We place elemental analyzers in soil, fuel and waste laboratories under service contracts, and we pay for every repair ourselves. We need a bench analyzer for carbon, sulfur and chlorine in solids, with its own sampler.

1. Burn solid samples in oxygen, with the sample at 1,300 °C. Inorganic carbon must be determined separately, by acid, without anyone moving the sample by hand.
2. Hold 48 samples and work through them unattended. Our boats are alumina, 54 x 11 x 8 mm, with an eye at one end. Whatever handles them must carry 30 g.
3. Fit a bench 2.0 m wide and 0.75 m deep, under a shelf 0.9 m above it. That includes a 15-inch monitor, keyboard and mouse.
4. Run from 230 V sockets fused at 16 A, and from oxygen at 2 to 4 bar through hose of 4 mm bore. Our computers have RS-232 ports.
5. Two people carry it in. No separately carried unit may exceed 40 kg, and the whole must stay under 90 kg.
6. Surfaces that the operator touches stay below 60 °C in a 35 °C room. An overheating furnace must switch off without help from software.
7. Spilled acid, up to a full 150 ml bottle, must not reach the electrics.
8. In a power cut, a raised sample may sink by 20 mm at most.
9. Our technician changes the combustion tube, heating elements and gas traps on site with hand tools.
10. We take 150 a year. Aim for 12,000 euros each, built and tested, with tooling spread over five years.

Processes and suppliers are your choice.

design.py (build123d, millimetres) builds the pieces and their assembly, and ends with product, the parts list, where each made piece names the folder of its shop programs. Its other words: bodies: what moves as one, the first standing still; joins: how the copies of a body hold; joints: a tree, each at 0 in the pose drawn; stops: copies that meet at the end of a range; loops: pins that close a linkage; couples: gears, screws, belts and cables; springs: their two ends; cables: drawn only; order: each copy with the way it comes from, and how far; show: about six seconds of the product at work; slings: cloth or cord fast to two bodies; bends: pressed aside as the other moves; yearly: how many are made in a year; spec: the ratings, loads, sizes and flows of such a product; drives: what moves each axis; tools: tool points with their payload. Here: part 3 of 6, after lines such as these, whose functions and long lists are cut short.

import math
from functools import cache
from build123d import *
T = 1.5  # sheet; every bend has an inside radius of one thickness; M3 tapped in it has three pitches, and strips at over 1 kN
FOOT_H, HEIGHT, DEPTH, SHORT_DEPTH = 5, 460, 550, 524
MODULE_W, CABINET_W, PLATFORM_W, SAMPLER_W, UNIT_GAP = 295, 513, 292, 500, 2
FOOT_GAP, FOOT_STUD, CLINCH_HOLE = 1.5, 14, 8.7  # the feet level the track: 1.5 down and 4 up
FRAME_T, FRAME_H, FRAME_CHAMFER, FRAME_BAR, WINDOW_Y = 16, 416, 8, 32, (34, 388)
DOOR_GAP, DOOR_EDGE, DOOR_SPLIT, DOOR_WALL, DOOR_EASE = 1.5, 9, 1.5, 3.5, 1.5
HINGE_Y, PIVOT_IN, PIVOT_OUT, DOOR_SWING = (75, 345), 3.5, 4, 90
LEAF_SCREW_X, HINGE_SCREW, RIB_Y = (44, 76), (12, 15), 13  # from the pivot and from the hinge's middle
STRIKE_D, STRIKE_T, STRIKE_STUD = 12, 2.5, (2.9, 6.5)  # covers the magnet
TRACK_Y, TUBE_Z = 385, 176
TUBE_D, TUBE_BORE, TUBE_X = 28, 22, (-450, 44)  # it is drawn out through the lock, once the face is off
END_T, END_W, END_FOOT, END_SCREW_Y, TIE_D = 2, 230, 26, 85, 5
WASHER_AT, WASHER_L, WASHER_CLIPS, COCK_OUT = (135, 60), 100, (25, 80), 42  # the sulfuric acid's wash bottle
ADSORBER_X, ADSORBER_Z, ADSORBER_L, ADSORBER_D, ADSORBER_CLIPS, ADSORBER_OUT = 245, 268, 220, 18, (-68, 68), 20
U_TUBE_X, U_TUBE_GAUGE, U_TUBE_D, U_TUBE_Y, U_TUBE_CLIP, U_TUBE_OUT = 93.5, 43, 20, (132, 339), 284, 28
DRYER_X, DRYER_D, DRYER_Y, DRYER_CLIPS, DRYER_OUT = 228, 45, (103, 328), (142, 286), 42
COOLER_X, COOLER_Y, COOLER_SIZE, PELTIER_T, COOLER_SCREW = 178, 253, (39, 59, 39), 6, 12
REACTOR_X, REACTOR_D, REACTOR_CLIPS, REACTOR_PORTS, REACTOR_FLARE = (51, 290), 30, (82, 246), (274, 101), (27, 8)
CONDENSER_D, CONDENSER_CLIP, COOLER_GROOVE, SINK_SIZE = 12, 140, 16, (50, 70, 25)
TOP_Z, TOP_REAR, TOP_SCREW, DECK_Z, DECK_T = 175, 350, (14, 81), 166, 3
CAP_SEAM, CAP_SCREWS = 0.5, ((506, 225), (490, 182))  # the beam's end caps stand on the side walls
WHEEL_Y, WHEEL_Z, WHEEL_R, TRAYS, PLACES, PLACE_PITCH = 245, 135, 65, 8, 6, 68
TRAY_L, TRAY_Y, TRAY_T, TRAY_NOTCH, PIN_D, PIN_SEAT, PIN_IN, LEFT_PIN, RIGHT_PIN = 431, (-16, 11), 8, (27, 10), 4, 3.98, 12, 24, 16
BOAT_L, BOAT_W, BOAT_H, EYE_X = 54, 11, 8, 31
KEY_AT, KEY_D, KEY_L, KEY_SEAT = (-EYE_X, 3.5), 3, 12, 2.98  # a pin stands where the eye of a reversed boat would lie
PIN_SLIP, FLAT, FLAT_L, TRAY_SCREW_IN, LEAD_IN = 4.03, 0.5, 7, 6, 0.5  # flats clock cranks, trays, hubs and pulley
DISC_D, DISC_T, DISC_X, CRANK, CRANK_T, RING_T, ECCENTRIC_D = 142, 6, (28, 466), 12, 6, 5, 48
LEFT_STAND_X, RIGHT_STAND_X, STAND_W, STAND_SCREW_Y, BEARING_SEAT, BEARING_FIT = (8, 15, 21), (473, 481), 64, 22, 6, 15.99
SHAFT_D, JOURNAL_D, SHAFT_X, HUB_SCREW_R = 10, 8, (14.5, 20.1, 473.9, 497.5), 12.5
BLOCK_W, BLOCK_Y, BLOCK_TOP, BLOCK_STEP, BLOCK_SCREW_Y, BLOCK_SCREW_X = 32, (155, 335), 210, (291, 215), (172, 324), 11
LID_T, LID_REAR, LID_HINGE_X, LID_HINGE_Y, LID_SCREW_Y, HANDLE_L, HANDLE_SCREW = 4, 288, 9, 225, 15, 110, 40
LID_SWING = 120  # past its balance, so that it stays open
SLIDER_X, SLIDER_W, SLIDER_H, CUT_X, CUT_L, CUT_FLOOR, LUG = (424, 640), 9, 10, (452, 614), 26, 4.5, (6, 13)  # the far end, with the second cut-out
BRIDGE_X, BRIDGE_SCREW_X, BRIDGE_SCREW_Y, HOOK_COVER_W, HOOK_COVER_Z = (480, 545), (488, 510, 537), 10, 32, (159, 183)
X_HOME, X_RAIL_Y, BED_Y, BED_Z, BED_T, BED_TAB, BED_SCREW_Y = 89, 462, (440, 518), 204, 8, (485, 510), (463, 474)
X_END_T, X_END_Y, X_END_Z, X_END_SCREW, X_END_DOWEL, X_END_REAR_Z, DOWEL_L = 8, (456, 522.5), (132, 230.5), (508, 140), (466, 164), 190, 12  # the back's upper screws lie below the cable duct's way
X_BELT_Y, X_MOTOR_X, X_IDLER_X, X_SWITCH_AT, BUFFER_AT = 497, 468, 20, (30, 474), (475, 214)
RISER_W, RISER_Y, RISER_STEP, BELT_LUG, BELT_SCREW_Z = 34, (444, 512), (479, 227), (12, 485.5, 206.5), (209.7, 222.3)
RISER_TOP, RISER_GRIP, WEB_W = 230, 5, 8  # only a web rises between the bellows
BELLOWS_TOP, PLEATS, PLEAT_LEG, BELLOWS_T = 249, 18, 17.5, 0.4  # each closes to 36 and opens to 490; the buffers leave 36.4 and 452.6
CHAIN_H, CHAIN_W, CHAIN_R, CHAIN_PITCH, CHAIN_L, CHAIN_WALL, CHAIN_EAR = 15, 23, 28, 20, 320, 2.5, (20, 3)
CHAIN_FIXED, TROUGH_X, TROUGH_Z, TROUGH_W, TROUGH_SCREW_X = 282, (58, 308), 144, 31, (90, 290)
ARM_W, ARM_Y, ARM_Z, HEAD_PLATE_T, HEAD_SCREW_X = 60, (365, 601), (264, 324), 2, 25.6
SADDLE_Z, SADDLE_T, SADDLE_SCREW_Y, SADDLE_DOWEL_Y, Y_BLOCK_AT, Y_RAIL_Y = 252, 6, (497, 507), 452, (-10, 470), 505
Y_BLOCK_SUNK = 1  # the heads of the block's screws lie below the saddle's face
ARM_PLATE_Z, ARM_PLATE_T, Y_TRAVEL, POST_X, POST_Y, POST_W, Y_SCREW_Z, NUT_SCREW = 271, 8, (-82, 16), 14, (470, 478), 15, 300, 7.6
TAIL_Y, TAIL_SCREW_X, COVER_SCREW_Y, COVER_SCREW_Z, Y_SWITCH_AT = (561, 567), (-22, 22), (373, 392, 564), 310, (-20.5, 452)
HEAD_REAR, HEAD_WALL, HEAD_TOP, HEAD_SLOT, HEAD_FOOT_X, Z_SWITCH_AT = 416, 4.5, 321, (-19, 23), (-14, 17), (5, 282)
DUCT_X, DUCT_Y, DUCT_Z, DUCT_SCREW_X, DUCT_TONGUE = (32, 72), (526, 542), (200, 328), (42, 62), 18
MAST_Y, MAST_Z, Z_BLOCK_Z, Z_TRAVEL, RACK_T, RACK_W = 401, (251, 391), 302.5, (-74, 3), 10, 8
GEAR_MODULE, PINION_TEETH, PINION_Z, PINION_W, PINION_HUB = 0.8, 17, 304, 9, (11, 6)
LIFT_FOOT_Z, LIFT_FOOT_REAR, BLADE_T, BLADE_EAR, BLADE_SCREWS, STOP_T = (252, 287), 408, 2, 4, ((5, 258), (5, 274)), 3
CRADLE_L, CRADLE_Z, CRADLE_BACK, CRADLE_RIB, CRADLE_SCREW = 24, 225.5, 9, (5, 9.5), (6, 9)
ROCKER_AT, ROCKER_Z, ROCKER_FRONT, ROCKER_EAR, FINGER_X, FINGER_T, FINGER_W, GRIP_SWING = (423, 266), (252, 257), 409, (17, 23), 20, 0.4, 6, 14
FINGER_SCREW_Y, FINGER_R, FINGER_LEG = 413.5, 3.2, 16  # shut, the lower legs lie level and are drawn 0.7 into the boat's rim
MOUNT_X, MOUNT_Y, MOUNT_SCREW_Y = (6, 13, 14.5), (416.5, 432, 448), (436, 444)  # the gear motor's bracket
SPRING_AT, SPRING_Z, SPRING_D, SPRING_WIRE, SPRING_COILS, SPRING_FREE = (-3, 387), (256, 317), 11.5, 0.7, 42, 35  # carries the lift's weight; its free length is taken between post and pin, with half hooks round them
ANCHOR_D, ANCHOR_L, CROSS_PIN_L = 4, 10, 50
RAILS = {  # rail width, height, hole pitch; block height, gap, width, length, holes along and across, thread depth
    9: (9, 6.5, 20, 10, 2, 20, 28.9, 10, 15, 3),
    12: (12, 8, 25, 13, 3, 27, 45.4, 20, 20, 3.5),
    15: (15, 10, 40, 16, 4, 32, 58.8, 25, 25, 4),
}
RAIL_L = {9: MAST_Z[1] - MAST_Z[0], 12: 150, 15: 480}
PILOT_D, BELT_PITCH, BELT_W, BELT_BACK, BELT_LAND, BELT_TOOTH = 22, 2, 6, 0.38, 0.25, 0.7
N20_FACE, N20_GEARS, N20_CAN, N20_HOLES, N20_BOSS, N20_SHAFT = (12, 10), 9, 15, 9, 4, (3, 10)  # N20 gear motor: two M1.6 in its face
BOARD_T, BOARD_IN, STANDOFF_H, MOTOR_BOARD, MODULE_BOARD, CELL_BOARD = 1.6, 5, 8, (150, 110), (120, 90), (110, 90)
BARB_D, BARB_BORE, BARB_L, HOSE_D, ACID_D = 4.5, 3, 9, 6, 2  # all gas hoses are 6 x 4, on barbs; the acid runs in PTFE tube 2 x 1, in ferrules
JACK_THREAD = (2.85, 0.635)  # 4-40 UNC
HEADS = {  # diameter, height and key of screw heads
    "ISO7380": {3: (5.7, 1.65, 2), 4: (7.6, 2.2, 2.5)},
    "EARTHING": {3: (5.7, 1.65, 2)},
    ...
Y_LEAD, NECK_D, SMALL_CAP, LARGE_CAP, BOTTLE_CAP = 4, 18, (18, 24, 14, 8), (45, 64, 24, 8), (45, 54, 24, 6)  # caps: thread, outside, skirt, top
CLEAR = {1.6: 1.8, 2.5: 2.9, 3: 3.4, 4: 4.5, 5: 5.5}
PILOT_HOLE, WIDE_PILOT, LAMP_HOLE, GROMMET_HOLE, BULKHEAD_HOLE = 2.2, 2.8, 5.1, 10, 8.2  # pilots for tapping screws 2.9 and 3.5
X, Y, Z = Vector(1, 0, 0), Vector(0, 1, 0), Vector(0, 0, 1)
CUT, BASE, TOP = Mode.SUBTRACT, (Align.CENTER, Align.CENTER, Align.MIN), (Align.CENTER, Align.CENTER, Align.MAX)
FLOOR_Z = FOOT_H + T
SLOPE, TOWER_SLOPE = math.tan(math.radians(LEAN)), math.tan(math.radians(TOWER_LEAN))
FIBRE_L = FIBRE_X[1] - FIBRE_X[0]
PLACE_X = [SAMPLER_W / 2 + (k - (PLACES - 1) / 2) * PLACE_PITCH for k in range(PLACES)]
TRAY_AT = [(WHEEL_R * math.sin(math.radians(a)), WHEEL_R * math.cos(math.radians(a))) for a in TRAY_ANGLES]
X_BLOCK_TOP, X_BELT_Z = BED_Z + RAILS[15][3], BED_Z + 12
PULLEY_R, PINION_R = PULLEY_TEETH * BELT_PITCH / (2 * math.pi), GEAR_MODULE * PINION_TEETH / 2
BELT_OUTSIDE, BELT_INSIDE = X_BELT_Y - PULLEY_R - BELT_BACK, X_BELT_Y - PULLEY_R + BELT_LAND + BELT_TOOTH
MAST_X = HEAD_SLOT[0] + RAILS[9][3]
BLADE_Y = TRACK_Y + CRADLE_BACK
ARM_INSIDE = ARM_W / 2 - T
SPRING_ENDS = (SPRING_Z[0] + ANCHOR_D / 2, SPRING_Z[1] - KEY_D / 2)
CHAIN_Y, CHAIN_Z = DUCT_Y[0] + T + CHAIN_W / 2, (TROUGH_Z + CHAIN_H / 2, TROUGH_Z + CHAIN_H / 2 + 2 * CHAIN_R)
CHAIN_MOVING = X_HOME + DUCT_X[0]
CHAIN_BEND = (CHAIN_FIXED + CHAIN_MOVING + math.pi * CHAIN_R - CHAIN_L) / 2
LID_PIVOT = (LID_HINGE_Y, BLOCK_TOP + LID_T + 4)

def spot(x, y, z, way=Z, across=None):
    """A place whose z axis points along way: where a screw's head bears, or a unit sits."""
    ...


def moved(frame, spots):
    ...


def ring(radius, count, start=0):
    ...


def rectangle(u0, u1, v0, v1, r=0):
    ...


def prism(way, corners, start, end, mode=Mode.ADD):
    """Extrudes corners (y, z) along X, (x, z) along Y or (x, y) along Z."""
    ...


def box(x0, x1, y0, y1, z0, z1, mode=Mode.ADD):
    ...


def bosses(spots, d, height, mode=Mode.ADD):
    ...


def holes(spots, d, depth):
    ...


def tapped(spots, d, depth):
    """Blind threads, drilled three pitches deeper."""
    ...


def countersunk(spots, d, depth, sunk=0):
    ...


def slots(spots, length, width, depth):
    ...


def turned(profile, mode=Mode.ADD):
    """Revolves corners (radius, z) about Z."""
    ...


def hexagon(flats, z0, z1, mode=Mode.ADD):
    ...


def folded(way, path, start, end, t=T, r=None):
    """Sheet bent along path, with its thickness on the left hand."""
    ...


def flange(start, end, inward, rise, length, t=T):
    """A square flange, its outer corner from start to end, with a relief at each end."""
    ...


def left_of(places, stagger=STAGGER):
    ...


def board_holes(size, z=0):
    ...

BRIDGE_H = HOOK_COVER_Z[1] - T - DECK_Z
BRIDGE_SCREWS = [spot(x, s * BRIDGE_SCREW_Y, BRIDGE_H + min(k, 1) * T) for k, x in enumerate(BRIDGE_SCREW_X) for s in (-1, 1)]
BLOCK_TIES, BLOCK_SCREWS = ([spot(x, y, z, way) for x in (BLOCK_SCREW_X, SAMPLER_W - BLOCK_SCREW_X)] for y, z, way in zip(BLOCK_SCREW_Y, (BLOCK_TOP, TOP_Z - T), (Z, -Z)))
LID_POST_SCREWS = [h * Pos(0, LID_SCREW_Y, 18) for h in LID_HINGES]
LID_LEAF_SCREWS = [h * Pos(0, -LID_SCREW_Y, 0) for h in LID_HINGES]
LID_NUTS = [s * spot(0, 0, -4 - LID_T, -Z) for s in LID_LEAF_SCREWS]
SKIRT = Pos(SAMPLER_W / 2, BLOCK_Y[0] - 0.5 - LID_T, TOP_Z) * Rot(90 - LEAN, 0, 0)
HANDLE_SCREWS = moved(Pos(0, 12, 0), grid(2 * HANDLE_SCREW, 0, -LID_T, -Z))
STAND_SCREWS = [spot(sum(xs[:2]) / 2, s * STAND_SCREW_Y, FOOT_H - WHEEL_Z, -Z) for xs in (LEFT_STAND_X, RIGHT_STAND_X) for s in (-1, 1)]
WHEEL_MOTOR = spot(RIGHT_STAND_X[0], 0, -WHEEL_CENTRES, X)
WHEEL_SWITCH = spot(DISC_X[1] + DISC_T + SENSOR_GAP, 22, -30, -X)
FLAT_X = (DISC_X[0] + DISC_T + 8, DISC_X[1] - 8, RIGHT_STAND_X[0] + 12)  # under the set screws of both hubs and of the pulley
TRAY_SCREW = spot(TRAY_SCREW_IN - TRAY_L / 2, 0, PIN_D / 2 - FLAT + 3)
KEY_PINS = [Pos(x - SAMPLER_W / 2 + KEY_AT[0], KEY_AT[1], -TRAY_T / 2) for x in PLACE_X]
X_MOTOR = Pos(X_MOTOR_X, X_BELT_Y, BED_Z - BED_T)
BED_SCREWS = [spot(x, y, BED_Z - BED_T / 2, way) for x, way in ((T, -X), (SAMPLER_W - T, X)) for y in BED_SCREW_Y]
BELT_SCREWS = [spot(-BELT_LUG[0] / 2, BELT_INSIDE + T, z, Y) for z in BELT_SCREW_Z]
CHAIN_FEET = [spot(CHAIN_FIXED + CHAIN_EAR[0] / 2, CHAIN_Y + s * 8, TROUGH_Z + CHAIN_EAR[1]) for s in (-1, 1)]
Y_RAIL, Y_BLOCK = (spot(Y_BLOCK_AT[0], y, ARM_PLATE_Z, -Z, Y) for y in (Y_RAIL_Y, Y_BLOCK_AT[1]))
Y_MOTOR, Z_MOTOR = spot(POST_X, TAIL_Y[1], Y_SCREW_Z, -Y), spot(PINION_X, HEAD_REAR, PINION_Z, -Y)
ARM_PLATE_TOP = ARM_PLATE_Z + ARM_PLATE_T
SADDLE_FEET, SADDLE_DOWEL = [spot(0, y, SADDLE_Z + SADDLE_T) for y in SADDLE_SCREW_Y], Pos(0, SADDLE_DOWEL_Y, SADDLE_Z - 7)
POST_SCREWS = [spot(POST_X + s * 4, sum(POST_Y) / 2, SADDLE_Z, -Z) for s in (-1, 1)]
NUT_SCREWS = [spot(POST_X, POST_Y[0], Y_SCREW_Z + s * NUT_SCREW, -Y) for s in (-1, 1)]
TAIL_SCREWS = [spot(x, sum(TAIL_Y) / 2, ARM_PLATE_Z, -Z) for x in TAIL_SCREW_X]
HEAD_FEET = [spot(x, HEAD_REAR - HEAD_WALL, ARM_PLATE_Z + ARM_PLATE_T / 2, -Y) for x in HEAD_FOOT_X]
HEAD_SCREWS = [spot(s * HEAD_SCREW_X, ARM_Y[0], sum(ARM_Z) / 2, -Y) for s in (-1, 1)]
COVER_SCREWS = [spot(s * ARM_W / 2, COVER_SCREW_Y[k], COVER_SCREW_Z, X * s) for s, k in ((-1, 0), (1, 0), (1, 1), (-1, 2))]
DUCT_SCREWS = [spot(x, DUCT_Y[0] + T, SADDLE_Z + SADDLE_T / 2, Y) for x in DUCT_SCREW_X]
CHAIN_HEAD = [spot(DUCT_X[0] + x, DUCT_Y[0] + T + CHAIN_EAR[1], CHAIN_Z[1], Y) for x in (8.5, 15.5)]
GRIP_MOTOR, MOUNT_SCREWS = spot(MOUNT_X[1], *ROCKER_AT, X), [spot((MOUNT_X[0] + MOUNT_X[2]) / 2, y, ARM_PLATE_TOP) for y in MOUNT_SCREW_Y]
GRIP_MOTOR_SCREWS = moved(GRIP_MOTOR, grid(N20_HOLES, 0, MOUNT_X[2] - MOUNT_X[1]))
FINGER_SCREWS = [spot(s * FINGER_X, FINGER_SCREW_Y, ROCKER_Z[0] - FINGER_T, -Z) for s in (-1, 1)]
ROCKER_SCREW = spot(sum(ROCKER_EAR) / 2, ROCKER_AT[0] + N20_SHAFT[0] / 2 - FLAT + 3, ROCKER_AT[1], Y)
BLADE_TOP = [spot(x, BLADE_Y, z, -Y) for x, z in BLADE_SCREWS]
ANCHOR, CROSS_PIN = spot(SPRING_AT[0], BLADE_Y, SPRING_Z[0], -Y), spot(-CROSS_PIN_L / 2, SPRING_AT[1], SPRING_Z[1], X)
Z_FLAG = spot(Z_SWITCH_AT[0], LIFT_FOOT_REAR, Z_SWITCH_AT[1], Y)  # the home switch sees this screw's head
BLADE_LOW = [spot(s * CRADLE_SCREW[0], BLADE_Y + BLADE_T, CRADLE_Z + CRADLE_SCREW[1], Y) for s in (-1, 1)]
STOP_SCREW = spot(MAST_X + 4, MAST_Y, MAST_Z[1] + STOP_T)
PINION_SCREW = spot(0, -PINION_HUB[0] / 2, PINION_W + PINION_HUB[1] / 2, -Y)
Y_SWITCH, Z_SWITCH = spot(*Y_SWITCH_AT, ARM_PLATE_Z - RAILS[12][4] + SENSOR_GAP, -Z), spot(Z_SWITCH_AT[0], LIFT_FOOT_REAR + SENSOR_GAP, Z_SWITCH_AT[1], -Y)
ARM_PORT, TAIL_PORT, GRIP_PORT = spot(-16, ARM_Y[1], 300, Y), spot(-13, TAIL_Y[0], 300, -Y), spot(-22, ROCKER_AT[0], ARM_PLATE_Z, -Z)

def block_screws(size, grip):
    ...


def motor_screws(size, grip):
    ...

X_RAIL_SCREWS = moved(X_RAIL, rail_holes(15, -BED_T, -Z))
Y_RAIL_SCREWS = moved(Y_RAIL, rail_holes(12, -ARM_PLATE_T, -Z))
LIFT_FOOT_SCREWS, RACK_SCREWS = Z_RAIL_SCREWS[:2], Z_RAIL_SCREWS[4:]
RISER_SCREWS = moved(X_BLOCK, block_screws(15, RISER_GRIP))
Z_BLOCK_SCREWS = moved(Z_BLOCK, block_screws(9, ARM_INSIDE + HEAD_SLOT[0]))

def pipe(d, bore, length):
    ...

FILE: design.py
@cache
def make_boat():
    with BuildPart() as boat:
        for wall, mode in ((0, Mode.ADD), (1, CUT)):
            with BuildPart(mode=mode) as body:
                with BuildSketch(Plane.XY.offset(wall)):
                    SlotOverall(BOAT_L - 2 * wall, BOAT_W - 2 * wall)
                extrude(amount=BOAT_H - wall)
                fillet(body.edges().group_by(Axis.Z)[0], 4.5 - wall)
        bosses([Pos(EYE_X, 0, BOAT_H - 2)], 9, 2)
        holes([Pos(EYE_X, 0, BOAT_H)], 5, 2)
    return boat.part


def make_cover_block():
    w = HOOK_COVER_W / 2 - 2 * T
    with BuildPart() as block:
        prism(Z, rectangle(*BRIDGE_X, -w, w, 1), 0, BRIDGE_H)
        box(*BRIDGE_X, -LUG[1] / 2 - 0.5, LUG[1] / 2 + 0.5, 0, SLIDER_H + 1, CUT)
        holes(BRIDGE_SCREWS, CLEAR[3], BRIDGE_H + T)
    return block.part


def make_hook_cover():
    """Its end is folded down as the rod's stop plate."""
    w, low, high, end = HOOK_COVER_W / 2, HOOK_COVER_Z[0] - DECK_Z, HOOK_COVER_Z[1] - DECK_Z, SLIDER_X[1] + T
    with BuildPart() as cover:
        folded(X, [(w, low), (w, high), (-w, high), (-w, low)], SAMPLER_W + 0.5, end)
        flange((end, 3.5 * T - w, high), (end, w - 3.5 * T, high), -X, -Z, high - low)
        holes(BRIDGE_SCREWS[2:], CLEAR[3], T)
    return cover.part


# ======================================================================== sampler: carousel, drawn from its axis


@cache
def make_tray():
    with BuildPart() as tray:
        prism(Z, rectangle(-TRAY_L / 2, TRAY_L / 2, *TRAY_Y, 2), -TRAY_T / 2, TRAY_T / 2)
        places = [x - SAMPLER_W / 2 for x in PLACE_X]
        slots([Pos(x, 0, TRAY_T / 2) for x in places], BOAT_L + 0.8, BOAT_W + 0.6, TRAY_T / 2)
        for x in places:  # the cradle passes under the boat here
            prism(Z, rectangle(x - TRAY_NOTCH[0] / 2, x + TRAY_NOTCH[0] / 2, -TRAY_NOTCH[1], TRAY_Y[1] + 5, 3.5), -TRAY_T, TRAY_T, CUT)
        holes([spot(-TRAY_L / 2, 0, 0, -X)], PIN_SLIP, PIN_IN)
        holes([spot(TRAY_L / 2, 0, 0, X)], PIN_SEAT, PIN_IN)
        holes([TRAY_SCREW], 3, TRAY_SCREW.position.Z)
        bosses(KEY_PINS, KEY_SEAT, TRAY_T, CUT)
    return tray.part


def spoked(t, bore):
    """The blank of both discs and the levelling ring, with a bearing hole for each tray."""
    Cylinder(DISC_D / 2, t, align=BASE)
    holes([Pos(0, 0, t)], bore, t)
    holes([Pos(y, z, t) for y, z in TRAY_AT], PIN_D + 0.1, t)
    with Locations(*[spot(y, z, face, way) for y, z in TRAY_AT for face, way in ((0, -Z), (t, Z))]):
        Cone(PIN_D / 2 + 0.05, PIN_D / 2 + 0.05 + LEAD_IN, LEAD_IN, align=TOP, mode=CUT)


@cache
def make_carousel_disc():
    with BuildPart() as disc:
        spoked(DISC_T, SHAFT_D + 0.2)
        holes([Pos(x, y, DISC_T) for x, y in ring(HUB_SCREW_R, 4, 45)], PILOT_HOLE, DISC_T)
        index = Pos(WHEEL_SWITCH.position.Y, WHEEL_SWITCH.position.Z, DISC_T)  # the index switch sees this screw's head
        holes([index], 3, DISC_T)
        with Locations(index):
            Cone(1.5, HEADS["ISO10642"][3][0] / 2, HEADS["ISO10642"][3][1], align=TOP, mode=CUT)
    return disc.part


def make_levelling_ring():
    """Turns on the eccentric and holds all cranks, and so all trays, level."""
    with BuildPart() as part:
        spoked(RING_T, ECCENTRIC_D + 0.3)
    return part.part


@cache
def make_crank():
    with BuildPart() as crank:
        prism(Z, rectangle(-5, 5, -CRANK - 5, 6, 3), 0, CRANK_T)
        holes([Pos(0, 0, CRANK_T)], PIN_SLIP, CRANK_T)
        holes([Pos(0, -CRANK, CRANK_T)], PIN_SEAT, CRANK_T)
        holes([spot(0, 6, CRANK_T / 2, Y)], 3, 6)
    return crank.part


def shaft_profile():
    a, b, c, d = SHAFT_X
    return [(JOURNAL_D / 2 - 0.5, a), (JOURNAL_D / 2, a + 0.5), (JOURNAL_D / 2, b), (SHAFT_D / 2, b), (SHAFT_D / 2, c), (JOURNAL_D / 2, c), (JOURNAL_D / 2, d - 0.5), (JOURNAL_D / 2 - 0.5, d)]


def make_carousel_shaft():
    with BuildPart() as shaft:
        turned([(0, SHAFT_X[0]), *shaft_profile(), (0, SHAFT_X[3])])
        for x, d in zip(FLAT_X, (SHAFT_D, SHAFT_D, JOURNAL_D)):
            box(-d, d, d / 2 - FLAT, d, x - FLAT_L / 2, x + FLAT_L / 2, CUT)
    return shaft.part


def stand(xs, face):
    """A wall on the floor with a seat for a sealed bearing 688."""
    prism(X, [(-STAND_W / 2, FLOOR_Z - WHEEL_Z), (STAND_W / 2, FLOOR_Z - WHEEL_Z), (STAND_W / 2, 18, 12), (-STAND_W / 2, 18, 12)], xs[0], xs[1])
    holes([face], BEARING_FIT, BEARING_SEAT)
    holes([face], 14, xs[-1] - xs[0])
    tapped(STAND_SCREWS, 3, T + 8)


def make_eccentric_stand():
    with BuildPart() as wall:
        bosses([spot(LEFT_STAND_X[1], 0, -CRANK, X)], ECCENTRIC_D, LEFT_STAND_X[2] - LEFT_STAND_X[1])
        stand(LEFT_STAND_X, spot(LEFT_STAND_X[2], 0, 0, X))
    return wall.part


def make_drive_stand():
    t = RIGHT_STAND_X[1] - RIGHT_STAND_X[0]
    with BuildPart() as wall:
        stand(RIGHT_STAND_X, spot(RIGHT_STAND_X[0], 0, 0, -X))
        upright = WHEEL_MOTOR * Rot(0, 0, 90)  # the motor slides to tighten the belt
        slots([upright * Pos(0, 0, t)], PILOT_D + 3.5, PILOT_D + 0.5, t)
        slots(moved(upright, motor_screws(17, t)), CLEAR[3] + 3, CLEAR[3], t)
        holes([WHEEL_SWITCH], 4, t + 1)
    return wall.part


def end_block(side):
    lean, (step_y, step_z) = SLOPE * (BLOCK_TOP - TOP_Z), BLOCK_STEP
    outer, inner = (1, 1 + BLOCK_W) if side < 0 else (SAMPLER_W - 1, SAMPLER_W - 1 - BLOCK_W)
    with BuildPart() as block:
        corners = [(BLOCK_Y[0], TOP_Z), (BLOCK_Y[1], TOP_Z), (BLOCK_Y[1] - lean, step_z, 1.5), (step_y + 5, step_z, 1.5), (step_y, BLOCK_TOP, 5.5), (BLOCK_Y[0] + lean, BLOCK_TOP, 4.5)]
        prism(X, corners, *sorted((outer, inner)))
        holes([spot(inner, WHEEL_Y, WHEEL_Z, X * -side)], DISC_D + 3, 18.5)  # the carousel's end turns in here
        holes(BLOCK_SCREWS, PILOT_HOLE, 11)
        countersunk(BLOCK_TIES, 3, BLOCK_TOP - TOP_Z)  # ties the lid's hinge down to the side wall
        bosses(LID_NUTS, 10, 5, CUT)
        tapped(LID_POST_SCREWS, 4, 18 + 4 + LID_T + 10)
    return block.part


def make_left_end_block():
    return end_block(-1)


def make_right_end_block():
    return end_block(1)


def make_lid_flap():
    top, y = BLOCK_TOP + LID_T, SKIRT.position.Y
    with BuildPart() as flap:
        folded(X, [(LID_PIVOT[0] - 1, top), (y + (top - TOP_Z) * SLOPE, top), (y + 2.5 * SLOPE, TOP_Z + 2.5)], 0, SAMPLER_W, LID_T)
        holes(LID_LEAF_SCREWS, CLEAR[3], 4 + LID_T)
        holes(moved(SKIRT, HANDLE_SCREWS), CLEAR[3], LID_T)
    return flap.part


def make_lid_pane():
    with BuildPart() as pane:
        prism(Z, rectangle(0, SAMPLER_W, LID_PIVOT[0] + 1, LID_REAR, 1), BLOCK_TOP, BLOCK_TOP + LID_T)
        holes(LID_POST_SCREWS, CLEAR[5], 30)
    return pane.part


HANDLE_SECTION = [(4, 0), (22, 0), (20, 7), (7, 14), (4, 14)]


def make_lid_handle():
    with BuildPart() as handle:
        prism(X, HANDLE_SECTION, -HANDLE_L / 2, HANDLE_L / 2)
        holes(HANDLE_SCREWS, PILOT_HOLE, LID_T + 6.5)
    return handle.part

# ======================================================================== sampler: X axis


def make_x_bed():
    a, b = T + X_END_T, SAMPLER_W - T - X_END_T
    with BuildPart() as bed:
        box(a, b, *BED_Y, BED_Z - BED_T, BED_Z)
        box(a - 6, b + 6, *BED_TAB, BED_Z - BED_T, BED_Z)  # tongues that key it into the end plates
        holes(X_RAIL_SCREWS, CLEAR[3], BED_T)
        slots([X_MOTOR * Pos(0, 0, BED_T)], PILOT_D + 3.5, PILOT_D + 0.5, BED_T)  # the motor slides to tighten the belt
        slots(moved(X_MOTOR, motor_screws(17, BED_T)), CLEAR[3] + 3, CLEAR[3], BED_T)
        holes([Pos(X_IDLER_X, X_BELT_Y, BED_Z)], 5, BED_T)
        holes([Pos(*X_SWITCH_AT, BED_Z)], 4, BED_T)
        tapped(BED_SCREWS, 3, X_END_T + 9)
    return bed.part


@cache
def make_x_end_plate():
    """Countersunk from both sides, so that it fits either end."""
    with BuildPart() as plate:
        prism(X, rectangle(*X_END_Y, *X_END_Z, 2), 0, X_END_T)
        box(0, X_END_T, BED_TAB[0] - 0.2, BED_TAB[1] + 0.2, BED_Z - BED_T - 0.2, BED_Z + 0.2, CUT)
        countersunk([spot(x, y, BED_Z - BED_T / 2, way) for x, way in ((0, -X), (X_END_T, X)) for y in BED_SCREW_Y], 3, X_END_T)
        holes(left_of([X_END_SCREW, *CAP_SCREWS], 0), 3, X_END_T)
        holes(left_of([X_END_DOWEL], 0), PIN_SEAT, X_END_T)
        tapped([spot(X_END_T / 2, X_END_Y[1], X_END_REAR_Z, Y)], 3, 6)
    return plate.part


def make_x_carriage():
    w, (lug_l, lug_y, lug_z) = RISER_W / 2, BELT_LUG
    with BuildPart() as carriage:
        prism(X, [(RISER_Y[0], X_BLOCK_TOP), (RISER_STEP[0], X_BLOCK_TOP), RISER_STEP, (RISER_Y[1], RISER_STEP[1]), (RISER_Y[1], RISER_TOP), (RISER_Y[0], RISER_TOP)], -w, w)
        box(-WEB_W / 2, WEB_W / 2, *RISER_Y, RISER_TOP, SADDLE_Z)
        box(-lug_l, 0, lug_y, BELT_OUTSIDE, lug_z, RISER_STEP[1])
        holes(RISER_SCREWS, CLEAR[3], RISER_GRIP)
        bosses(RISER_SCREWS, 6, 10, CUT)
        tapped(SADDLE_FEET, 3, SADDLE_T + 11)
        bosses([SADDLE_DOWEL], PIN_SEAT, 10, CUT)
        holes(BELT_SCREWS, 3, BELT_INSIDE + T - lug_y)
    return carriage.part


def make_belt_clamp():
    with BuildPart() as clamp:
        prism(Y, rectangle(-BELT_LUG[0], 0, BELT_SCREW_Z[0] - 3.4, BELT_SCREW_Z[1] + 3.4, 1), BELT_INSIDE, BELT_INSIDE + T)
        holes(BELT_SCREWS, CLEAR[3], T)
    return clamp.part


def bellows(length):
    """Coated fabric between two end frames; the pleats hang deeper as it closes."""
    step = (length - 1) / (2 * PLEATS)
    deep, t = math.sqrt(PLEAT_LEG**2 - step**2), BELLOWS_T
    folds = [(0.5 + step * k, BELLOWS_TOP - deep * (1 - k % 2)) for k in range(2 * PLEATS + 1)]
    lean = t * PLEAT_LEG / deep / 2  # half the wall, along x
    upper = [c for k, (x, z) in enumerate(folds) for c in ([(x - lean, z), (x + lean, z)] if k % 2 else [(x, z + lean * deep / step)])]
    lower = [c for k, (x, z) in enumerate(folds) for c in ([(x, z - lean * deep / step)] if k % 2 else [(max(x - lean, 0.5), z), (min(x + lean, length - 0.5), z)])]
    with BuildPart() as part:
        prism(Y, upper + lower[::-1], *RISER_Y)
        for x in (0, length - 0.5):
            box(x, x + 0.5, *RISER_Y, BELLOWS_TOP - PLEAT_LEG, BELLOWS_TOP)
    return part.part


def make_short_bellows():
    return bellows(X_HOME - WEB_W / 2 - T)


def make_long_bellows():
    return bellows(SAMPLER_W - T - X_HOME - WEB_W / 2)


def make_energy_chain():  # its links are drawn as one hollow run
    """From the trough round to the duct; each end has a bracket, with holes for two screws."""
    (low, high), (ear_l, ear_t) = CHAIN_Z, CHAIN_EAR
    with BuildPart() as chain:
        for wall, mode in ((0, Mode.ADD), (CHAIN_WALL, CUT)):
            with BuildSketch(Plane.XZ.offset(-CHAIN_Y)):
                for h, fill in ((CHAIN_H / 2 - wall, Mode.ADD), (wall - CHAIN_H / 2, CUT)):
                    with Locations((CHAIN_BEND + CHAIN_L / 2, low + CHAIN_R)):
                        SlotCenterToCenter(CHAIN_L, 2 * (CHAIN_R + h), mode=fill)
                for x, z in ((CHAIN_FIXED, low - CHAIN_R), (CHAIN_MOVING, high - CHAIN_R)):
                    with Locations((x, z)):
                        Rectangle(2 * CHAIN_L, 2 * CHAIN_R, align=Align.MIN, mode=CUT)
            extrude(amount=CHAIN_W / 2 - wall, both=True, mode=mode)
        box(CHAIN_FIXED, CHAIN_FIXED + ear_l, CHAIN_Y - CHAIN_W / 2, CHAIN_Y + CHAIN_W / 2, TROUGH_Z, TROUGH_Z + ear_t)
        box(CHAIN_MOVING, CHAIN_MOVING + ear_l, DUCT_Y[0] + T, DUCT_Y[0] + T + ear_t, high - CHAIN_H / 2, high + CHAIN_H / 2)
        holes(CHAIN_FEET + moved(Pos(X_HOME, 0, 0), CHAIN_HEAD), CLEAR[3], ear_t)
    return chain.part


# ======================================================================== sampler: arm, lift and gripper


def make_saddle():
    front, rear, left = SADDLE_DOWEL_Y - 6, DUCT_Y[0], Y_BLOCK_AT[0] - 16
    with BuildPart() as saddle:
        prism(Z, [(left, front, 3), (24, front, 3), (24, rear - 14, 4), (DUCT_X[1], rear - 14, 3), (DUCT_X[1], rear), (left, rear, 3)], SADDLE_Z, SADDLE_Z + SADDLE_T)
        countersunk(POST_SCREWS + SADDLE_FEET, 3, SADDLE_T)
        countersunk(moved(Y_BLOCK, block_screws(12, SADDLE_T)), 3, SADDLE_T, Y_BLOCK_SUNK)
        bosses([SADDLE_DOWEL], PIN_SLIP, 20, CUT)
        tapped(DUCT_SCREWS, 3, T + 6)
    return saddle.part


def make_nut_post():
    with BuildPart() as post:
        prism(Y, rectangle(POST_X - POST_W / 2, POST_X + POST_W / 2, SADDLE_Z + SADDLE_T, Y_SCREW_Z + 12), *POST_Y)
        holes([spot(POST_X, POST_Y[0], Y_SCREW_Z, -Y)], 9.2, 8)
        holes(NUT_SCREWS, CLEAR[2.5], 8)
        tapped(POST_SCREWS, 3, SADDLE_T + 7)
    return post.part


def make_arm_plate():
    with BuildPart() as plate:
        box(-ARM_INSIDE + 0.3, ARM_INSIDE - 0.3, HEAD_REAR, Y_RAIL_Y + RAIL_L[12] / 2, ARM_PLATE_Z, ARM_PLATE_TOP)
        box(POST_X - POST_W / 2 - 0.6, POST_X + POST_W / 2 + 0.6, POST_Y[0] - Y_TRAVEL[1], POST_Y[1] - Y_TRAVEL[0], ARM_PLATE_Z, ARM_PLATE_TOP, CUT)  # its ends stop the travel
        holes(Y_RAIL_SCREWS[:-1] + MOUNT_SCREWS + TAIL_SCREWS, CLEAR[3], ARM_PLATE_T)
        holes([Pos(*Y_SWITCH_AT, ARM_PLATE_TOP)], 4, ARM_PLATE_T)
        holes([GRIP_PORT], 6, ARM_PLATE_T)
        tapped(HEAD_FEET, 3, HEAD_WALL + 7)
    return plate.part


def make_tail_plate():
    t = TAIL_Y[1] - TAIL_Y[0]
    with BuildPart() as plate:
        prism(Y, [(-ARM_INSIDE, ARM_PLATE_TOP), (ARM_INSIDE, ARM_PLATE_TOP), (ARM_INSIDE, HEAD_TOP, 2), (-ARM_INSIDE, HEAD_TOP, 2)], *TAIL_Y)
        holes([Y_MOTOR * Pos(0, 0, t)], PILOT_D + 0.2, t)
        holes(moved(Y_MOTOR, motor_screws(11, t)), CLEAR[2.5], t)
        holes([TAIL_PORT], 14, t)
        tapped(TAIL_SCREWS, 3, ARM_PLATE_T + 5)
        tapped(COVER_SCREWS[3:], 3, T + 6)
    return plate.part


def make_head():
    with BuildPart() as head:
        box(-ARM_INSIDE, ARM_INSIDE, ARM_Y[0] + HEAD_PLATE_T, HEAD_REAR, ARM_Z[0], HEAD_TOP)
        box(*HEAD_SLOT, ARM_Y[0], HEAD_REAR - HEAD_WALL, ARM_Z[0], HEAD_TOP, CUT)
        holes([Z_MOTOR * Pos(0, 0, HEAD_WALL)], PILOT_D + 0.2, HEAD_WALL)
        holes(moved(Z_MOTOR, motor_screws(14, HEAD_WALL)) + HEAD_FEET, CLEAR[3], HEAD_WALL)
        holes([Z_SWITCH], 4, 8)
        countersunk(Z_BLOCK_SCREWS, 3, ARM_INSIDE + HEAD_SLOT[0])
        tapped(HEAD_SCREWS, 3, HEAD_PLATE_T + 7)
        holes(COVER_SCREWS[:3], 3, T + ARM_INSIDE + HEAD_SLOT[0])
        bosses([CROSS_PIN * Pos(0, 0, -5)], KEY_SEAT, ARM_W, CUT)
    return head.part


def make_head_plate():
    with BuildPart() as plate:
        prism(Y, rectangle(-ARM_W / 2, ARM_W / 2, *ARM_Z, 2), ARM_Y[0], ARM_Y[0] + HEAD_PLATE_T)
        holes(HEAD_SCREWS, CLEAR[3], HEAD_PLATE_T)
    return plate.part


def make_arm_cover():
    w, (low, high) = ARM_W / 2, ARM_Z
    with BuildPart() as cover:
        folded(Y, [(w, low), (w, high), (-w, high), (-w, low)], ARM_Y[0] + HEAD_PLATE_T, ARM_Y[1])
        flange((3.5 * T - w, ARM_Y[1], high), (w - 3.5 * T, ARM_Y[1], high), -Y, -Z, high - low)
        prism(Z, rectangle(MAST_X - 11, MAST_X + RACK_T + 2, MAST_Y - 6.5, MAST_Y + 6.5, 1), high - T, high, CUT)
        box(w - T, w, ARM_Y[0] + 12, ARM_Y[0] + 20, low, low + 16, CUT)
        holes(COVER_SCREWS, CLEAR[3], T)
        holes([ARM_PORT], 14, T)
    return cover.part


def make_cable_duct():
    with BuildPart() as duct:
        folded(Z, [(DUCT_X[0], DUCT_Y[1]), (DUCT_X[0], DUCT_Y[0]), (DUCT_X[1], DUCT_Y[0]), (DUCT_X[1], DUCT_Y[1])], *DUCT_Z)
        for x in (DUCT_X[0], DUCT_X[1] - 3 * T):  # its web runs on as a tongue for the energy chain
            box(x, x + 3 * T, *DUCT_Y, DUCT_Z[0], DUCT_Z[0] + DUCT_TONGUE, CUT)
        holes(DUCT_SCREWS, CLEAR[3], T)
        holes(CHAIN_HEAD, 3, CHAIN_EAR[1] + T)
    return duct.part


RACK_PITCH = math.pi * GEAR_MODULE
RACK_GAPS = [PINION_Z + k * RACK_PITCH for k in range(-4, 33)]


def make_rack():
    line, flank = MAST_X + RACK_T - GEAR_MODULE, math.tan(math.radians(20))
    gap = [(line + h, s * (RACK_PITCH / 4 + 0.03 + h * flank)) for h, s in ((1, -1), (-1, -1), (-1, 1), (1, 1))]
    with BuildPart() as rack:
        box(MAST_X, MAST_X + RACK_T, MAST_Y - RACK_W / 2, MAST_Y + RACK_W / 2, LIFT_FOOT_Z[1], MAST_Z[1])
        with BuildSketch(Plane.XZ.offset(-MAST_Y)):
            with Locations(*[(0, z) for z in RACK_GAPS]):
                Polygon(*gap[::-1], align=None)
        extrude(amount=RACK_W, both=True, mode=CUT)
        tapped(RACK_SCREWS, 3, 3 + 4)
        tapped([STOP_SCREW], 3, STOP_T + 6.5)
    return rack.part


def make_pinion():
    base, tip, root = PINION_R * math.cos(math.radians(20)), PINION_R + GEAR_MODULE, PINION_R - 1.25 * GEAR_MODULE
    involute = lambda r: math.tan(a := math.acos(min(base / r, 1))) - a
    half = lambda r: (RACK_PITCH / 4 - 0.03) / PINION_R + involute(PINION_R) - involute(r)
    radii = [root, base, (base + PINION_R) / 2, PINION_R, (PINION_R + tip) / 2, tip]
    point = lambda r, a: (r * math.cos(a), r * math.sin(a))
    with BuildPart() as pinion:
        with BuildSketch():
            with BuildLine():
                for k in range(PINION_TEETH):
                    a, b = (math.pi + 2 * math.pi * i / PINION_TEETH for i in (k, k + 1))
                    rising, falling = [point(r, a - half(r)) for r in radii], [point(r, a + half(r)) for r in radii[::-1]]
                    Line(*rising[:2])
                    Spline(*rising[1:])
                    RadiusArc(rising[-1], falling[0], -tip)
                    Spline(*falling[:-1])
                    Line(*falling[-2:])
                    RadiusArc(falling[-1], point(root, b - half(root)), -root)
            make_face()
        extrude(amount=PINION_W)
        Cylinder(PINION_HUB[0] / 2, PINION_W + PINION_HUB[1], align=BASE)
        bosses([Pos()], 5, PINION_W + PINION_HUB[1], CUT)
        holes([PINION_SCREW], 3, PINION_HUB[0] / 2)
    return pinion.part


def make_lift_foot():
    with BuildPart() as foot:
        box(MAST_X, MAST_X + 20, BLADE_Y + BLADE_T, LIFT_FOOT_REAR, *LIFT_FOOT_Z)
        tapped(LIFT_FOOT_SCREWS, 3, 3 + 6)
        tapped(BLADE_TOP + [ANCHOR], 3, BLADE_T + 6)
        holes([Z_FLAG], 3, LIFT_FOOT_REAR - BLADE_Y)
        with Locations(Z_FLAG):
            Cone(1.5, HEADS["ISO10642"][3][0] / 2, HEADS["ISO10642"][3][1], align=TOP, mode=CUT)
    return foot.part


def make_lift_stop():
    with BuildPart() as stop:
        prism(Z, rectangle(MAST_X - 9, MAST_X + RACK_T - 1, MAST_Y - 4.5, MAST_Y + 4.5, 1.5), MAST_Z[1], MAST_Z[1] + STOP_T)
        holes([STOP_SCREW], CLEAR[3], STOP_T)
    return stop.part


def make_lift_spring():
    """0.046 N/mm: 1.7 N with the lift raised, as much as it weighs; 5.1 N at the lower stop, with 870 MPa in its hooks."""
    return pipe(SPRING_D, SPRING_D - 2 * SPRING_WIRE, SPRING_ENDS[1] - SPRING_ENDS[0])


def make_motor_bracket():
    (back, face, front), (start, root, end) = MOUNT_X, MOUNT_Y
    with BuildPart() as bracket:
        prism(Z, [(face, start), (front, start), (front, end), (back, end), (back, root), (face, root, 3)], ARM_PLATE_Z - N20_FACE[1], ARM_PLATE_Z)
        bosses([GRIP_MOTOR], N20_BOSS + 0.1, front - face, CUT)
        holes(GRIP_MOTOR_SCREWS, CLEAR[1.6], front - face)
        holes(MOUNT_SCREWS, 3, ARM_PLATE_T + N20_FACE[1])
    return bracket.part


def make_blade():
    """Carries the cradle; its ear meets the rail's block at the top of the travel."""
    w, top = CRADLE_L / 2, Z_BLOCK_Z - RAILS[9][6] / 2 - Z_TRAVEL[1]
    with BuildPart() as blade:
        prism(Y, [(-w, CRADLE_Z + 3), (w, CRADLE_Z + 3), (w, top), (-w - BLADE_EAR, top), (-w - BLADE_EAR, top - 10), (-w, top - 10 - BLADE_EAR)], BLADE_Y, BLADE_Y + BLADE_T)
        holes(BLADE_TOP + BLADE_LOW + [ANCHOR], CLEAR[3], BLADE_T)
    return blade.part


def make_cradle():
    """The lower jaw: a trough for the boat, with a rib below that drives the sliding rod. The boat's keel is the origin."""
    rib, deep, seat = CRADLE_RIB[0] / 2, CRADLE_RIB[1], BOAT_W / 2 + 0.3
    with BuildPart() as cradle:
        prism(X, [(-rib, -deep), (rib, -deep), (rib, -4, 3.5), (CRADLE_BACK, 0), (CRADLE_BACK, 13), (seat, 13), (seat, 0, 4.5), (-seat, 0, 4.5), (-seat, 5), (-8.5, 5), (-8.5, 0), (-rib, -4, 3.5)], -CRADLE_L / 2, CRADLE_L / 2)
        holes(moved(Pos(0, -TRACK_Y, -CRADLE_Z), BLADE_LOW), 3, BLADE_T + CRADLE_BACK - seat)
    return cradle.part


def make_rocker():
    y, z = ROCKER_AT
    with BuildPart() as rocker:
        prism(Z, rectangle(-ROCKER_EAR[1], ROCKER_EAR[1], ROCKER_FRONT, y + 4.5), *ROCKER_Z)
        box(*ROCKER_EAR, y - 4.5, y + 4.5, ROCKER_Z[1], z + 3.5)
        box(*ROCKER_EAR, y - 4.5, y - 2, z + 3.5, ARM_PLATE_Z)  # meets the arm plate when the fingers are open
        holes([spot(ROCKER_EAR[1], y, z, X)], 3, 6)
        holes([ROCKER_SCREW * Pos(0, 0, FLAT)], 2.5, 4.5)
        holes(FINGER_SCREWS, 3, FINGER_T + ROCKER_Z[1] - ROCKER_Z[0])
    return rocker.part


@cache
def make_finger():
    """A hairpin spring that presses the boat's end into the cradle; its lower leg is opened by the rocker's swing."""
    z, tip, r = ROCKER_Z[0], ARM_Y[0] + 6, FINGER_R
    with BuildPart() as finger:
        with BuildSketch(Plane.YZ):
            with Locations((tip, z - FINGER_T - r)):
                Circle(r + FINGER_T)
                Circle(r, mode=CUT)
                for turn, side in ((0, Align.MIN), (-GRIP_SWING, Align.MAX), (-GRIP_SWING / 2, Align.CENTER)):
                    Rectangle(3 * r, r if side == Align.CENTER else 2 * r, turn, (Align.MIN, side), CUT)
                with Locations(Rot(0, 0, -GRIP_SWING) * Pos(0, -r)):
                    Rectangle(FINGER_LEG, FINGER_T, align=(Align.MIN, Align.MAX))
        extrude(amount=FINGER_W / 2, both=True)
        box(-FINGER_W / 2, FINGER_W / 2, tip, FINGER_SCREW_Y + 4, z - FINGER_T, z)
        holes([Pos(0, FINGER_SCREW_Y, z)], CLEAR[3], FINGER_T)
    return finger.part


def board(size):
    with BuildPart() as part:
        Box(*size, BOARD_T, align=BASE)
        holes(board_holes(size, BOARD_T), 3.2, BOARD_T)
    return part.part


def make_motor_board():
    return board(MOTOR_BOARD)


@cache
def make_control_board():  # one in the cabinet and one in the platform
    return board(MODULE_BOARD)


def make_coulometer_board():
    return board(CELL_BOARD)


# ======================================================================== bought: fasteners and fittings


@cache
def make_screw(size):
    kind, sizes = size.split()
    d, length = map(float, sizes.lstrip("M").split("x"))
    head, high, key = HEADS[kind][d]
    tip = [(0, -length), (0.1 * d, -length), (d / 2, 0.8 * d - length)] if kind == "TAPPING" else [(0, -length), (0.38 * d, -length), (d / 2, 0.12 * d - length)]
    rest = {
        "ISO7380": [(d / 2, 0), (head / 2, 0), (head / 2, 0.15 * high), (0.45 * head, 0.45 * high), (0.34 * head, 0.8 * high), (0.22 * head, high), (0, high)],
        "ISO4762": [(d / 2, 0), (head / 2, 0), (head / 2, 0.9 * high), (head / 2 - 0.1 * d, high), (0, high)],
        "ISO10642": [(d / 2, -high), (head / 2, 0), (0, 0)],
        "ISO4026": [(d / 2, 0), (0, 0)],
        "TAPPING": [(d / 2, 0), (head / 2, 0), (head / 2, 0.58 * high), (0.33 * head, high), (0, high)],
    }["ISO7380" if kind == "EARTHING" else kind]
    top = rest[-1][1]
    with BuildPart() as screw:
        turned(tip + rest)
        if key:
            hexagon(key, top - 0.35 * d, top, CUT)
        else:
            box(-1.4, 1.4, -0.3, 0.3, top - 1.3, top, CUT)
            box(-0.3, 0.3, -1.4, 1.4, top - 1.3, top, CUT)
    return screw.part


@cache
def make_nut(d, flats, height):
    with BuildPart() as nut:
        hexagon(flats, 0, height)
        bosses([Pos()], d, height, CUT)
    return nut.part


@cache
def make_flange_nut():
    with BuildPart() as nut:
        Cylinder(4.75, 1, align=BASE)
        hexagon(7, 1, 4.5)
        bosses([Pos()], 4, 4.5, CUT)
    return nut.part


@cache
def make_lock_nut():
    with BuildPart() as nut:
        hexagon(5.5, 0, 2.4)
        Cylinder(2.5, 4, align=BASE)
        bosses([Pos()], 3, 4, CUT)
    return nut.part


@cache
def make_pin(d, length):
    with BuildPart() as pin:
        Cylinder(d / 2, length, align=BASE)
        chamfer(pin.edges().filter_by(GeomType.CIRCLE), min(0.1 * d, length / 15))
    return pin.part


@cache
def make_flatted_pin():
    with BuildPart() as pin:
        add(make_pin(PIN_D, LEFT_PIN))
        box(-PIN_D, PIN_D, PIN_D / 2 - FLAT, PIN_D, 0, LEFT_PIN, CUT)
    return pin.part


def make_spring_anchor():
    r, groove = ANCHOR_D / 2, BLADE_Y - SPRING_AT[1]
    with BuildPart() as anchor:
        turned([(0, -7), (1.5, -7), (1.5, 0), (r, 0), (r, groove - 0.6), (r - 0.7, groove - 0.6), (r - 0.7, groove + 0.6), (r, groove + 0.6), (r, ANCHOR_L), (0, ANCHOR_L)])
        hexagon(5.5, 0, 1.5)
    return anchor.part


@cache
def make_tie_rod():
    with BuildPart() as rod:
        Cylinder(TIE_D / 2, FIBRE_L + 20, align=TOP)
    return rod.part


@cache
def make_o_ring(seat, cord=2.5):
    with BuildPart() as seal:
        Torus((seat + cord) / 2, cord / 2)
    return seal.part


@cache
def make_thumb_screw():
    with BuildPart() as screw:
        turned([(0, -16), (2, -16), (2, 0), (4, 0), (4, 6), (8, 6), (8, 9), (7.5, 9.5), (0, 9.5)])
    return screw.part


@cache
def make_standoff():
    with BuildPart() as standoff:
        hexagon(5.5, 0, STANDOFF_H)
        Cylinder(1.5, 6, align=TOP)
        holes([Pos(0, 0, STANDOFF_H)], 3, 6)
    return standoff.part


@cache
def make_foot():
    with BuildPart() as foot:
        hexagon(17, FOOT_GAP, FOOT_H - 1)
        turned([(0, FOOT_GAP - FOOT_STUD), (3, FOOT_GAP - FOOT_STUD), (3, FOOT_H - 1), (8.5, FOOT_H - 1), (8, FOOT_H), (0, FOOT_H)])
    return foot.part


@cache
def make_clinch_nut():
    with BuildPart() as nut:
        turned([(3, -0.9), (CLINCH_HOLE / 2, -0.9), (CLINCH_HOLE / 2, 0), (5.5, 0), (5.5, 4), (3, 4)])
    return nut.part


@cache
def make_strike():
    (d, length), r = STRIKE_STUD, STRIKE_D / 2
    with BuildPart() as strike:
        turned([(0, -length), (0.1 * d, -length), (d / 2, 0.8 * d - length), (d / 2, 0), (r, 0), (r, STRIKE_T - 0.4), (r - 0.4, STRIKE_T), (0, STRIKE_T)])
        hexagon(2, STRIKE_T - 1.5, STRIKE_T, CUT)
    return strike.part


@cache
def make_jack_post():
    with BuildPart() as post:
        hexagon(4.75, 0, 4.8)
        Cylinder(JACK_THREAD[0] / 2, 6, align=TOP)
        holes([Pos(0, 0, 4.8)], JACK_THREAD[0], 4)
    return post.part


@cache
def make_buffer():
    with BuildPart() as buffer:
        Cone(4.2, 5, 3, align=TOP)
    return buffer.part


@cache
def make_grommet(hole, bore, t=T):
    with BuildPart() as grommet:
        turned([(bore / 2, 2), (hole / 2 + 2, 2, 1), (hole / 2 + 2, 0), (hole / 2, 0), (hole / 2, -t), (hole / 2 + 0.8, -t), (hole / 2 - 0.3, -t - 2.5), (bore / 2, -t - 2.5)])
    return grommet.part


@cache
def make_hole_plug(hole, head, bore=0):
    r = hole / 2
    with BuildPart() as plug:
        turned([(bore / 2, 1.5), (head / 2, 1.5, 1), (head / 2, 0), (r, 0), (r, -T), (r + 0.4, -T - 0.3), (r - 0.3, -7), (r - 1, -7), (r - 1, 0), (bore / 2, 0)])
    return plug.part


def barbs(spots, deep=0):
    """Hose barbs, bored so deep into what carries them."""
    with BuildPart() as barb:
        turned([(0, 0), (2, 0), (2, 4), (BARB_D / 2 + 0.1, 4), (2, BARB_L), (0, BARB_L)])
    with Locations(*spots):
        add(barb.part)
    holes([s * Pos(0, 0, BARB_L) for s in spots], BARB_BORE, BARB_L + deep)


FITTING_BARB, CELL_BARB, CAP_BARB, UNION_BARBS = Pos(0, 0, 4), Pos(0, 0, 9), Pos(0, 0, 11), [Pos(0, 0, 3), spot(0, 0, -12, -Z)]
NEEDLE_BARBS = [spot(0, 7, -12, Y), spot(0, 0, -20, -Z)]


@cache
def make_fitting():
    with BuildPart() as fitting:
        hexagon(8, 0, 4)
        Cylinder(2.5, 4, align=TOP)
        barbs([FITTING_BARB], 8)
    return fitting.part


def make_cell_fitting(dip=0):
    """With dip, a tube runs on below it."""
    with BuildPart() as fitting:
        turned([(0, -12.5 - dip), (2, -12.5 - dip), (2, -12), (3, -12), (3, 0), (5, 0), (5, 9), (0, 9)])
        barbs([CELL_BARB], 22 + dip)
    return fitting.part


def bushing(front, bore):
    """A panel part with an M8 bush; front is what stands before the panel, as (radius, z)."""
    with BuildPart() as part:
        turned([(bore / 2, -12), (4, -12), (4, 0), *front, (bore / 2, front[-1][1])])
    return part.part


@cache
def make_bulkhead():
    with BuildPart() as union:
        add(bushing([(7, 0), (7, 3)], BARB_BORE))
        barbs(UNION_BARBS)
    return union.part


@cache
def make_needle_valve():
    with BuildPart() as valve:
        box(-7, 7, -7, 7, -20, -T)
        turned([(0, -T), (4, -T), (4, 5), (2, 5), (2, 13), (0, 13)])
        barbs(NEEDLE_BARBS)
    return valve.part


@cache
def make_valve_knob():
    with BuildPart() as knob:
        turned([(2, 5.5), (7, 5.5), (6.5, 16, 1), (0, 16), (0, 13), (2, 13)])
    return knob.part


@cache
def make_signal_socket():
    return bushing([(6, 0), (6, 3), (4, 3), (4, 9)], 5)


@cache
def make_socket():
    return bushing([(6, 0), (6, 3, 0.5)], 4)


@cache
def make_earth_lug():
    with BuildPart() as lug:
        Cylinder(4, 1, align=TOP)
        box(0, 7, -1.6, 1.6, -1, 0)
        bosses([spot(6, 0, 1.15, X)], 4.3, 9)
        holes([Pos()], 4.3, 1)
    return lug.part


def clip_barb(d):
    return 0.8 if d >= REACTOR_D else 0.6


@cache
def make_clip(d, out):
    """A pipe clip for one screw; the pipe runs along y, out from the wall."""
    r, barb = d / 2, clip_barb(d)
    with BuildPart() as clip:
        box(-6, 6, -6, 6, 0, out - r + 1)
        bosses([spot(0, -6, out, Y)], d + 3, 12)
        bosses([spot(0, -6, out, Y)], d, 12, CUT)
        box(barb - r, r - barb, -6, 6, out, out + d, CUT)
        box(-d, d, -6, 6, out + math.sqrt(2 * barb * r) + 2, out + d, CUT)
        bosses([Pos(0, 0, 2)], 7, out, CUT)
        holes([Pos(0, 0, 2)], CLEAR[3], 2)
    return clip.part


@cache
def make_clip_strap(d, out):
    """Snaps over a pipe clip and closes its mouth."""
    r = d / 2 + 1.5
    with BuildPart() as strap:
        bosses([spot(0, -6, out, Y)], 2 * r + 2.4, 12)
        bosses([spot(0, -6, out, Y)], 2 * r, 12, CUT)
        box(clip_barb(d) - r, r - clip_barb(d), -6, 6, 0, out, CUT)
        box(-d, d, -6, 6, 0, out - math.sqrt(2 * clip_barb(d) * r) - 2, CUT)
    return strap.part


def sector(radii, angles, half, mode=Mode.ADD):
    with BuildSketch(Plane.XZ.rotated((0, 0, angles[0]))) as section:
        Polygon(*[c[:2] for c in rectangle(*radii, -half, half)], align=None)
    revolve(section.sketch, Axis.Z, angles[1] - angles[0], mode=mode)


FRAME_BACK = PIVOT_OUT + DOOR_GAP + FRAME_T


@cache
def make_hinge_body():
    """Concealed hinge: a curved arm runs in this body, about a pivot that lies in the door's edge."""
    edge = FRAME_BAR - DOOR_EDGE - PIVOT_IN
    with BuildPart() as body:
        prism(Z, rectangle(edge, 39, 1.5, 34, 1), -9, 9)
        box(5, edge, FRAME_BACK, FRAME_BACK + 2, -20, 20)
        box(edge - 1, edge + 3, FRAME_BACK, FRAME_BACK + 2, -9, 9)
        sector((31, 35), (-5, 120), 5.2, CUT)
        sector((31, 35), (104 - DOOR_SWING, 120), 7, CUT)
        holes([spot(HINGE_SCREW[0], FRAME_BACK + 2, s * HINGE_SCREW[1], Y) for s in (-1, 1)], CLEAR[3], 2)
    return body.part


@cache
def make_hinge_arm():
    with BuildPart() as arm:
        box(30, 40, -2, 0, -5, 5)
        box(40, LEAF_SCREW_X[1] + 6, -2, 0, -9, 9)
        sector((31.1, 34.9), (0, 107), 5)
        sector((31.1, 34.9), (104, 107), 6.8)
        holes([spot(x, 0, 0, Y) for x in LEAF_SCREW_X], CLEAR[3], 2)
    return arm.part


@cache
def make_lid_hinge_post():
    lean = math.tan(math.radians(LID_SWING - 90))
    with BuildPart() as post:
        prism(X, [(4.2, -4), (25, -4), (21, 18, 1.5), (18 * lean, 18), (5 * lean, 5), (4.2, 5)], -8, 8)
        for side in (-1, 1):
            bosses([spot(side * 5.1, 0, 0, X * side)], 7.8, 2.9)
            box(side * 5.1, side * 8, 0, 4.2, -3.9, 3.9)
        holes([Pos(0, LID_SCREW_Y, 18)], CLEAR[4], 22)
    return post.part


@cache
def make_lid_hinge_leaf():
    with BuildPart() as leaf:
        box(-8, 8, -20, -6, -4, 0)
        box(-5, 5, -6, 0, -4, 0)
        bosses([spot(-5, 0, 0, X)], 8, 10)
        countersunk([Pos(0, -LID_SCREW_Y, 0)], 3, 4)
    return leaf.part


# ======================================================================== bought: glassware


@cache
def make_cap(thread, d, skirt, top):
    """A GL screw cap with a hole for the hose connector; z = 0 lies on the neck."""
    with BuildPart() as cap:
        turned([(2, 0), (thread / 2, 0), (thread / 2, -skirt), (d / 2, -skirt), (d / 2, top, 2), (2, top)])
        bosses([Pos(x, y, 3 - skirt) for x, y in ring(d / 2 + 0.6, 16)], 2.6, skirt + top, CUT)
    return cap.part


@cache
def make_connector():
    with BuildPart() as connector:
        turned([(0, 0), (5.5, 0), (5.5, 6), (4, 8), (4, 11), (0, 11)])
        barbs([CAP_BARB], 11)
    return connector.part


def make_ferrule():
    """It grips the acid tube, which runs through and ends over the boat."""
    with BuildPart() as ferrule:
        turned([(ACID_D / 2, 0), (5.5, 0), (5.5, 6), (4, 8), (4, 15), (ACID_D / 2, 15)])
    return ferrule.part


U_TOP = U_TUBE_Y[1] - U_TUBE_Y[0] - SMALL_CAP[3]
U_NECKS = [spot(s * U_TUBE_GAUGE / 2, U_TOP, 0, Y) for s in (-1, 1)]
DRYER_L = DRYER_Y[1] - DRYER_Y[0] - 2 * LARGE_CAP[3]
DRYER_NECKS = [spot(0, 0, LARGE_CAP[3], -Z), spot(0, 0, LARGE_CAP[3] + DRYER_L)]
ADSORBER_NECKS = [spot(0, 0, 0, -Z), spot(0, 0, ADSORBER_L)]

REACTOR_NECKS = [spot(x, 0, 35) for x in REACTOR_PORTS]
CONDENSER = spot(COOLER_X, 0, 0, Vector(0, TOWER_SLOPE, 1))
CONDENSER_L, BOTTLE_H = 227, 118
WASHER_BARBS = [spot(-11.5, 0, TUBE_Z - WASHER_AT[1], -X), Pos(0, 0, WASHER_L + 28)]


def u_bend(d, top, mode=Mode.ADD):
    centre = (U_TUBE_GAUGE + U_TUBE_D) / 2
    with BuildSketch(Plane.XZ.offset(-centre)) as section:
        with Locations((-U_TUBE_GAUGE / 2, 0)):
            Circle(d / 2)
    revolve(section.sketch, Axis((0, centre, 0), Z), 180, mode=mode)
    bosses([spot(s * U_TUBE_GAUGE / 2, centre, 0, Y) for s in (-1, 1)], d, top - centre, mode)


def make_halogen_trap():
    with BuildPart() as trap:
        u_bend(U_TUBE_D, U_TOP - 15)
        bosses([n * Pos(0, 0, -15) for n in U_NECKS], NECK_D, 15)
        u_bend(15, U_TOP, CUT)
    return trap.part


def make_copper_wool():
    with BuildPart() as wool:
        u_bend(15, U_TOP - 25)
    return wool.part


def make_dryer():
    return pipe(DRYER_D, DRYER_D - 4, DRYER_L)


def make_filling(d, length):
    with BuildPart() as filling:
        Cylinder(d / 2, length, align=BASE)
    return filling.part


def make_adsorber():
    return pipe(ADSORBER_D, ADSORBER_D - 3, ADSORBER_L)


def make_reactor():
    """The boat passes through it on the way to the furnace. Oxygen from the lock sweeps the boat under the acid neck
    and leaves by the condenser; more oxygen from the far neck screens the open end, which is flared for hook and rod."""
    flare, flare_l = REACTOR_FLARE
    with BuildPart() as reactor:
        bosses([spot(REACTOR_X[0], 0, 0, X)], REACTOR_D, REACTOR_X[1] - REACTOR_X[0])
        bosses([n * Pos(0, 0, -35) for n in REACTOR_NECKS], NECK_D, 35)
        bosses([CONDENSER], CONDENSER_D, CONDENSER_L)
        barbs([CONDENSER * Pos(0, 0, CONDENSER_L)], 3)
        with Locations(CONDENSER * Pos(0, 0, 138)):
            Sphere(16)
            Sphere(14, mode=CUT)
        bosses([spot(REACTOR_X[0], 0, 0, X)], TUBE_BORE, REACTOR_X[1] - REACTOR_X[0], CUT)
        with Locations(spot(REACTOR_X[1], 0, 0, X)):
            Cone(TUBE_BORE / 2, flare / 2, flare_l, align=TOP, mode=CUT)
        holes(REACTOR_NECKS, 13, 35)
        bosses([CONDENSER], 8, CONDENSER_L - 2, CUT)
    return reactor.part
